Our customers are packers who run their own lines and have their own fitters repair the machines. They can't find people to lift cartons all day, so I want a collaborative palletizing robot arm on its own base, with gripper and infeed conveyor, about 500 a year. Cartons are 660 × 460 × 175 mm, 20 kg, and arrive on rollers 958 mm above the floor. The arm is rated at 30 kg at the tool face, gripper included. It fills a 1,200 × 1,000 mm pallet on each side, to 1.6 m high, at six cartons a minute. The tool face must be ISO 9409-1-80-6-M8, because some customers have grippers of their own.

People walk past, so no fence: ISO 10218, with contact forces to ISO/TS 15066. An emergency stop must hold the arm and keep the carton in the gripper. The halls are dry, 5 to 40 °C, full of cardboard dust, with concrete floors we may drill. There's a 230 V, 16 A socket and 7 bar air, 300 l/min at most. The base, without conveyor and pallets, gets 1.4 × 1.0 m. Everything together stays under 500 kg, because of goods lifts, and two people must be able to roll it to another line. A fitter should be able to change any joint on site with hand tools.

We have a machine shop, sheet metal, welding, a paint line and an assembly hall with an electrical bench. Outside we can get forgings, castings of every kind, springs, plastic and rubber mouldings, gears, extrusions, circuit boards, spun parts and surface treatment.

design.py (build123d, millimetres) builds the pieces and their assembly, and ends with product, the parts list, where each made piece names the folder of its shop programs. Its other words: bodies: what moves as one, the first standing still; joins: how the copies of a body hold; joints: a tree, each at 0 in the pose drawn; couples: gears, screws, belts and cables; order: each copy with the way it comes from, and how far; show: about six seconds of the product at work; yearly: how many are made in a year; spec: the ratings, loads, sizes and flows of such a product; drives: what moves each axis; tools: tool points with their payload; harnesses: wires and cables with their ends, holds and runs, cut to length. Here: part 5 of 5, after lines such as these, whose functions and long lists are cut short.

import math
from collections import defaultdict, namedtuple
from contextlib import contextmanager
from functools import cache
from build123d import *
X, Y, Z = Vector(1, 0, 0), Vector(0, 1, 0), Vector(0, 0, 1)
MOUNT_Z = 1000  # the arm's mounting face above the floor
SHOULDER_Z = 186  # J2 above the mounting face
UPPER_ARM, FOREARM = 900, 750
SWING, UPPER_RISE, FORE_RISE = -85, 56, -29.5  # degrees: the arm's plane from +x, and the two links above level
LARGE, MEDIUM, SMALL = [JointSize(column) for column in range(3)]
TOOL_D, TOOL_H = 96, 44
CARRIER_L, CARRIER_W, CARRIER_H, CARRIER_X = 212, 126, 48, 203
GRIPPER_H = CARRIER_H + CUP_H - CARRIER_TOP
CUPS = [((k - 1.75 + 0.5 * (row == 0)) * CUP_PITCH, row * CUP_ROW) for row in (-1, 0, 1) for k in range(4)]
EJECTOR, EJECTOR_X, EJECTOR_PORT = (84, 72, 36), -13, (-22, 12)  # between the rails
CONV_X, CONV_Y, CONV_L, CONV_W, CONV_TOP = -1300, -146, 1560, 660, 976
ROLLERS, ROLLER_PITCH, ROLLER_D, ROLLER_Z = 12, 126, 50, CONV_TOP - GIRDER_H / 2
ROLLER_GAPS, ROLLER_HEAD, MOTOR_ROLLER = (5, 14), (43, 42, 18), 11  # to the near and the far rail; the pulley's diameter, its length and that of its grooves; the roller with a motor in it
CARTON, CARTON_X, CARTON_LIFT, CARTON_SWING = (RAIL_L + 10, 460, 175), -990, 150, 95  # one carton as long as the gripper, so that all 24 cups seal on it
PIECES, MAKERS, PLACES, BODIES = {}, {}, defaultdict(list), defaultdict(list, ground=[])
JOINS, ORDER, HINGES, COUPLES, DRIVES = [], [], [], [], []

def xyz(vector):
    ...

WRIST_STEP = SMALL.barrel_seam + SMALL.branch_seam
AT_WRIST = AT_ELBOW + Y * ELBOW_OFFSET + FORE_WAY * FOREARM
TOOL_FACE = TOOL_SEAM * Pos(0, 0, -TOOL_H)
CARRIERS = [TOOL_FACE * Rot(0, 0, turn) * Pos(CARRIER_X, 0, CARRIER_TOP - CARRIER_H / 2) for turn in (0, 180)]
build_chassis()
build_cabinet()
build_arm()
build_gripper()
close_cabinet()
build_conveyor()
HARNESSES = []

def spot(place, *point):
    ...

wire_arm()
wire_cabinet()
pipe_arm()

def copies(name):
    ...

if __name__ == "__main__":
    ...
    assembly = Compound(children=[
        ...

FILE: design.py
        *copies("Grommet 50"),  # Grommet 50
        *copies("Upper tube"),  # Upper tube
        *copies("Upper tube end"),  # Upper tube end
        *copies("Grommet 40"),  # Grommet 40
        *copies("O-ring 40"),  # O-ring 40
        *copies("Pin 6x8"),  # Pin 6x8
        *copies("Elbow housing"),  # Elbow housing
        *copies("Output flange 40"),  # Output flange 40
        *copies("Retaining ring 40"),  # Retaining ring 40
        *copies("Output seal 40"),  # Output seal 40
        *copies("Inner shim 40"),  # Inner shim 40
        *copies("Outer shim 40"),  # Outer shim 40
        *copies("Output bearing 40 inner ring"),  # Output bearing 40 inner ring
        *copies("Output bearing 40 outer ring"),  # Output bearing 40 outer ring
        *copies("Gear case 40"),  # Gear case 40
        *copies("Cap screw M3x8"),  # Cap screw M3x8
        *copies("Clamp disc 40"),  # Clamp disc 40
        *copies("Flexspline 40"),  # Flexspline 40
        *copies("Cap screw M10x25"),  # Cap screw M10x25
        *copies("Circular spline 40"),  # Circular spline 40
        *copies("Wire tube 40"),  # Wire tube 40
        *copies("V-ring 40"),  # V-ring 40
        *copies("Motor housing 40"),  # Motor housing 40
        *copies("Input seal 40"),  # Input seal 40
        *copies("Stator 40"),  # Stator 40
        *copies("Rotor shaft 40"),  # Rotor shaft 40
        *copies("Rotor 40"),  # Rotor 40
        *copies("Rotor bearing 40 inner ring"),  # Rotor bearing 40 inner ring
        *copies("Rotor bearing 40 outer ring"),  # Rotor bearing 40 outer ring
        *copies("Snap ring 40"),  # Snap ring 40
        *copies("Wave spring 40"),  # Wave spring 40
        *copies("Rear plate 40"),  # Rear plate 40
        *copies("Standoff M3x18"),  # Standoff M3x18
        *copies("Wave generator 40"),  # Wave generator 40
        *copies("Cap screw M6x35"),  # Cap screw M6x35
        *copies("Brake hub 40"),  # Brake hub 40
        *copies("Brake 40"),  # Brake 40
        *copies("Brake disc 40"),  # Brake disc 40
        *copies("Cap screw M3x18"),  # Cap screw M3x18
        *copies("Motor encoder ring 40"),  # Motor encoder ring 40
        *copies("Encoder reader 40"),  # Encoder reader 40
        *copies("Tube bearing 40 inner ring"),  # Tube bearing 40 inner ring
        *copies("Tube bearing 40 outer ring"),  # Tube bearing 40 outer ring
        *copies("Output encoder ring 40"),  # Output encoder ring 40
        *copies("Drive board 40"),  # Drive board 40
        *copies("Cable bracket 40"),  # Cable bracket 40
        *copies("Air swivel 40"),  # Air swivel 40
        *copies("Air swivel spindle 40"),  # Air swivel spindle 40
        *copies("Cable bush 40"),  # Cable bush 40
        *copies("Pin 4x8"),  # Pin 4x8
        *copies("Cap screw M4x16"),  # Cap screw M4x16
        *copies("Pull dowel 6x16"),  # Pull dowel 6x16
        *copies("Countersunk screw M6x16"),  # Countersunk screw M6x16
        *copies("Upper arm band"),  # Upper arm band
        *copies("Elbow bend"),  # Elbow bend
        *copies("Forearm tube"),  # Forearm tube
        *copies("Forearm tube end"),  # Forearm tube end
        *copies("Grommet 25"),  # Grommet 25
        *copies("O-ring 25"),  # O-ring 25
        *copies("Elbow band"),  # Elbow band
        *copies("Wrist housing"),  # Wrist housing
        *copies("Output flange 25"),  # Output flange 25
        *copies("Retaining ring 25"),  # Retaining ring 25
        *copies("Output seal 25"),  # Output seal 25
        *copies("Inner shim 25"),  # Inner shim 25
        *copies("Outer shim 25"),  # Outer shim 25
        *copies("Output bearing 25 inner ring"),  # Output bearing 25 inner ring
        *copies("Output bearing 25 outer ring"),  # Output bearing 25 outer ring
        *copies("Gear case 25"),  # Gear case 25
        *copies("Cap screw M2.5x6"),  # Cap screw M2.5x6
        *copies("Clamp disc 25"),  # Clamp disc 25
        *copies("Flexspline 25"),  # Flexspline 25
        *copies("Cap screw M6x16"),  # Cap screw M6x16
        *copies("Circular spline 25"),  # Circular spline 25
        *copies("Wire tube 25"),  # Wire tube 25
        *copies("V-ring 25"),  # V-ring 25
        *copies("Motor housing 25"),  # Motor housing 25
        *copies("Input seal 25"),  # Input seal 25
        *copies("Stator 25"),  # Stator 25
        *copies("Rotor shaft 25"),  # Rotor shaft 25
        *copies("Rotor 25"),  # Rotor 25
        *copies("Rotor bearing 25 inner ring"),  # Rotor bearing 25 inner ring
        *copies("Rotor bearing 25 outer ring"),  # Rotor bearing 25 outer ring
        *copies("Snap ring 25"),  # Snap ring 25
        *copies("Wave spring 25"),  # Wave spring 25
        *copies("Rear plate 25"),  # Rear plate 25
        *copies("Standoff M2.5x17"),  # Standoff M2.5x17
        *copies("Wave generator 25"),  # Wave generator 25
        *copies("Cap screw M3x20"),  # Cap screw M3x20
        *copies("Brake hub 25"),  # Brake hub 25
        *copies("Brake 25"),  # Brake 25
        *copies("Brake disc 25"),  # Brake disc 25
        *copies("Cap screw M2.5x16"),  # Cap screw M2.5x16
        *copies("Motor encoder ring 25"),  # Motor encoder ring 25
        *copies("Encoder reader 25"),  # Encoder reader 25
        *copies("Tube bearing 25 inner ring"),  # Tube bearing 25 inner ring
        *copies("Tube bearing 25 outer ring"),  # Tube bearing 25 outer ring
        *copies("Standoff M2.5x6"),  # Standoff M2.5x6
        *copies("Output encoder ring 25"),  # Output encoder ring 25
        *copies("Drive board 25"),  # Drive board 25
        *copies("Cable bracket 25"),  # Cable bracket 25
        *copies("Air swivel 25"),  # Air swivel 25
        *copies("Air swivel spindle 25"),  # Air swivel spindle 25
        *copies("Cable bush 25"),  # Cable bush 25
        *copies("Pin 3x6"),  # Pin 3x6
        *copies("Cap screw M3x12"),  # Cap screw M3x12
        *copies("Pull dowel 4x10"),  # Pull dowel 4x10
        *copies("Countersunk screw M4x10"),  # Countersunk screw M4x10
        *copies("Wrist band"),  # Wrist band
        *copies("Tool flange"),  # Tool flange
        *copies("Tool socket"),  # Tool socket
        *copies("Tool grommet"),  # Tool grommet
        *copies("Tool board"),  # Tool board
        *copies("Light ring"),  # Light ring
        *copies("Pull dowel 4x12"),  # Pull dowel 4x12
        *copies("Countersunk screw M4x12"),  # Countersunk screw M4x12
        *copies("Shoulder gasket"),  # Shoulder gasket
        *copies("Shoulder cap"),  # Shoulder cap
        *copies("Countersunk screw M3x6"),  # Countersunk screw M3x6
        *copies("Elbow gasket"),  # Elbow gasket
        *copies("Elbow cap"),  # Elbow cap
        *copies("Wrist gasket"),  # Wrist gasket
        *copies("Wrist cap"),  # Wrist cap
        *copies("Adapter plate"),  # Adapter plate
        *copies("Pin 8x16"),  # Pin 8x16
        *copies("Rail"),  # Rail
        *copies("Slot nut M6"),  # Slot nut M6
        *copies("Slot nut M4"),  # Slot nut M4
        *copies("Cap screw M6x20"),  # Cap screw M6x20
        *copies("Cup carrier"),  # Cup carrier
        *copies("Carrier gasket"),  # Carrier gasket
        *copies("Inner end plate"),  # Inner end plate
        *copies("Button screw M4x16"),  # Button screw M4x16
        *copies("Port end plate"),  # Port end plate
        *copies("Port plug M8x6"),  # Port plug M8x6
        *copies("Cup stem"),  # Cup stem
        *copies("Bellows cup"),  # Bellows cup
        *copies("Ejector seal"),  # Ejector seal
        *copies("Ejector"),  # Ejector
        *copies("Cap screw M5x35"),  # Cap screw M5x35
        *copies("Y fitting"),  # Y fitting
        *copies("Corner bracket"),  # Corner bracket
        *copies("Cap screw M4x10"),  # Cap screw M4x10
        *copies("Straight fitting"),  # Straight fitting
        *copies("Cross plate"),  # Cross plate
        *copies("Junction box"),  # Junction box
        *copies("Vacuum switch"),  # Vacuum switch
        *copies("Cap screw M8x20"),  # Cap screw M8x20
        *copies("Service panel"),  # Service panel
        *copies("Air recess"),  # Air recess
        *copies("Switch recess"),  # Switch recess
        *copies("Panel hanger"),  # Panel hanger
        *copies("Tie bridge"),  # Tie bridge
        *copies("Fan plenum"),  # Fan plenum
        *copies("Fan"),  # Fan
        *copies("Fan filter"),  # Fan filter
        *copies("Button screw M4x35"),  # Button screw M4x35
        *copies("Window plug"),  # Window plug
        *copies("Isolator"),  # Isolator
        *copies("Isolator block"),  # Isolator block
        *copies("Isolator knob"),  # Isolator knob
        *copies("Air unit"),  # Air unit
        *copies("Vent panel"),  # Vent panel
        *copies("Panel screw"),  # Panel screw
        *copies("Front panel"),  # Front panel
        *copies("Flush pull"),  # Flush pull
        *copies("Rear panel"),  # Rear panel
        *copies("Conveyor leg"),  # Conveyor leg
        *copies("Conveyor tie"),  # Conveyor tie
        *copies("Conveyor sill"),  # Conveyor sill
        *copies("Conveyor stretcher"),  # Conveyor stretcher
        *copies("Leg pad"),  # Leg pad
        *copies("Leg cap"),  # Leg cap
        *copies("Eye plate"),  # Eye plate
        *copies("Carton sensor"),  # Carton sensor
        *copies("Conveyor rail"),  # Conveyor rail
        *copies("Button screw M8x12"),  # Button screw M8x12
        *copies("Roller axle"),  # Roller axle
        *copies("Roller"),  # Roller
        *copies("Roller pulley"),  # Roller pulley
        *copies("Countersunk screw M8x20"),  # Countersunk screw M8x20
        *copies("Motor roller axle"),  # Motor roller axle
        *copies("Motor roller"),  # Motor roller
        *copies("Motor roller pulley"),  # Motor roller pulley
        *copies("Belt guard"),  # Belt guard
        *copies("Roller belt"),  # Roller belt
        *copies("Button screw M4x10"),  # Button screw M4x10
        *copies("Rail grommet"),  # Rail grommet
        *copies("Dock plate"),  # Dock plate
        *copies("Carton"),  # Carton
    ])


def reach_for(x, y, z, rails):
    """The six axes, from the pose as drawn, that hold the tool face level at a point with the gripper's rails at an angle to x."""
    side = (AT_WRIST + Y * WRIST_STEP).Y
    ahead = math.sqrt(x ** 2 + y ** 2 - side ** 2)
    swing = (math.degrees(math.atan2(y, x) - math.atan2(side, ahead)) - SWING + 180) % 360 - 180
    out, up = ahead - WRIST_STEP, z + SMALL.barrel_seam + TOOL_H - MOUNT_Z - SHOULDER_Z
    span, slant = math.hypot(out, up), math.degrees(math.atan2(up, out))
    corner = lambda near, far: math.degrees(math.acos((near ** 2 + span ** 2 - far ** 2) / (2 * near * span)))
    upper, fore = slant + corner(UPPER_ARM, FOREARM) - UPPER_RISE, slant - corner(FOREARM, UPPER_ARM) - FORE_RISE
    return {f"J{k}": round(angle, 1) for k, angle in enumerate((swing, upper, fore - upper, -fore, 0, rails - swing), 1)}


PICK_Z = ROLLER_Z + ROLLER_D / 2 + CARTON[2] + GRIPPER_H + 1.5
PICK, OVER = (reach_for(CARTON_X, CONV_Y, PICK_Z + lift, -180) for lift in (0, CARTON_LIFT))  # the rails lie along the carton

product = {
    "name": "Collaborative palletizer, 30 kg",
    "yearly": 500,
    "pieces": PIECES,
    "bodies": dict(BODIES),
    "joins": JOINS,
    "joints": HINGES,
    "couples": COUPLES,
    "drives": DRIVES,
    "tools": [{"on": "Tool flange-1", "at": xyz(TOOL_FACE.position), "payload_kg": 30}],
    "harnesses": HARNESSES,
    "order": ORDER,
    "show": [
        {"move": {**reach_for(-750, -700, PICK_Z + 400, -135), "J5": -20}, "seconds": 1.1},  # on the way in
        {"move": OVER, "seconds": 1.1},
        {"move": PICK, "seconds": 0.6},
        {"move": {**OVER, "carton.slide": CARTON_LIFT}, "seconds": 0.7},
        {"move": {"J1": PICK["J1"] + CARTON_SWING, "carton.turn": CARTON_SWING, f"roller {MOTOR_ROLLER}": 1440}, "seconds": 1.8},  # round to the pallet's side, while the conveyor runs on
        {"move": {**PICK, "J1": PICK["J1"] + CARTON_SWING, "carton.slide": 0}, "seconds": 0.7},
    ],
    "spec": {
        "grams": 420000,
        "volts": 230,
        "watts": 3300,
        "mates": [["Tool flange-1", "PCD 80"], ["Foot-1", "PCD 228"]],
        "flows": [{"of": "air", "bar": 0.25, "in": spot(at, *CUPS[0], -CARRIER_H / 2 - 15), "out": spot(at, EJECTOR_X, 0, CARRIER_H / 2 + 5), "bore": 5} for at in CARRIERS],  # suction, from a cup to its ejector
        "loads": [{"on": "Tool flange-1", "newtons": 300, "way": [0, 0, -1], "at": xyz(TOOL_FACE.position)}],
    },
}
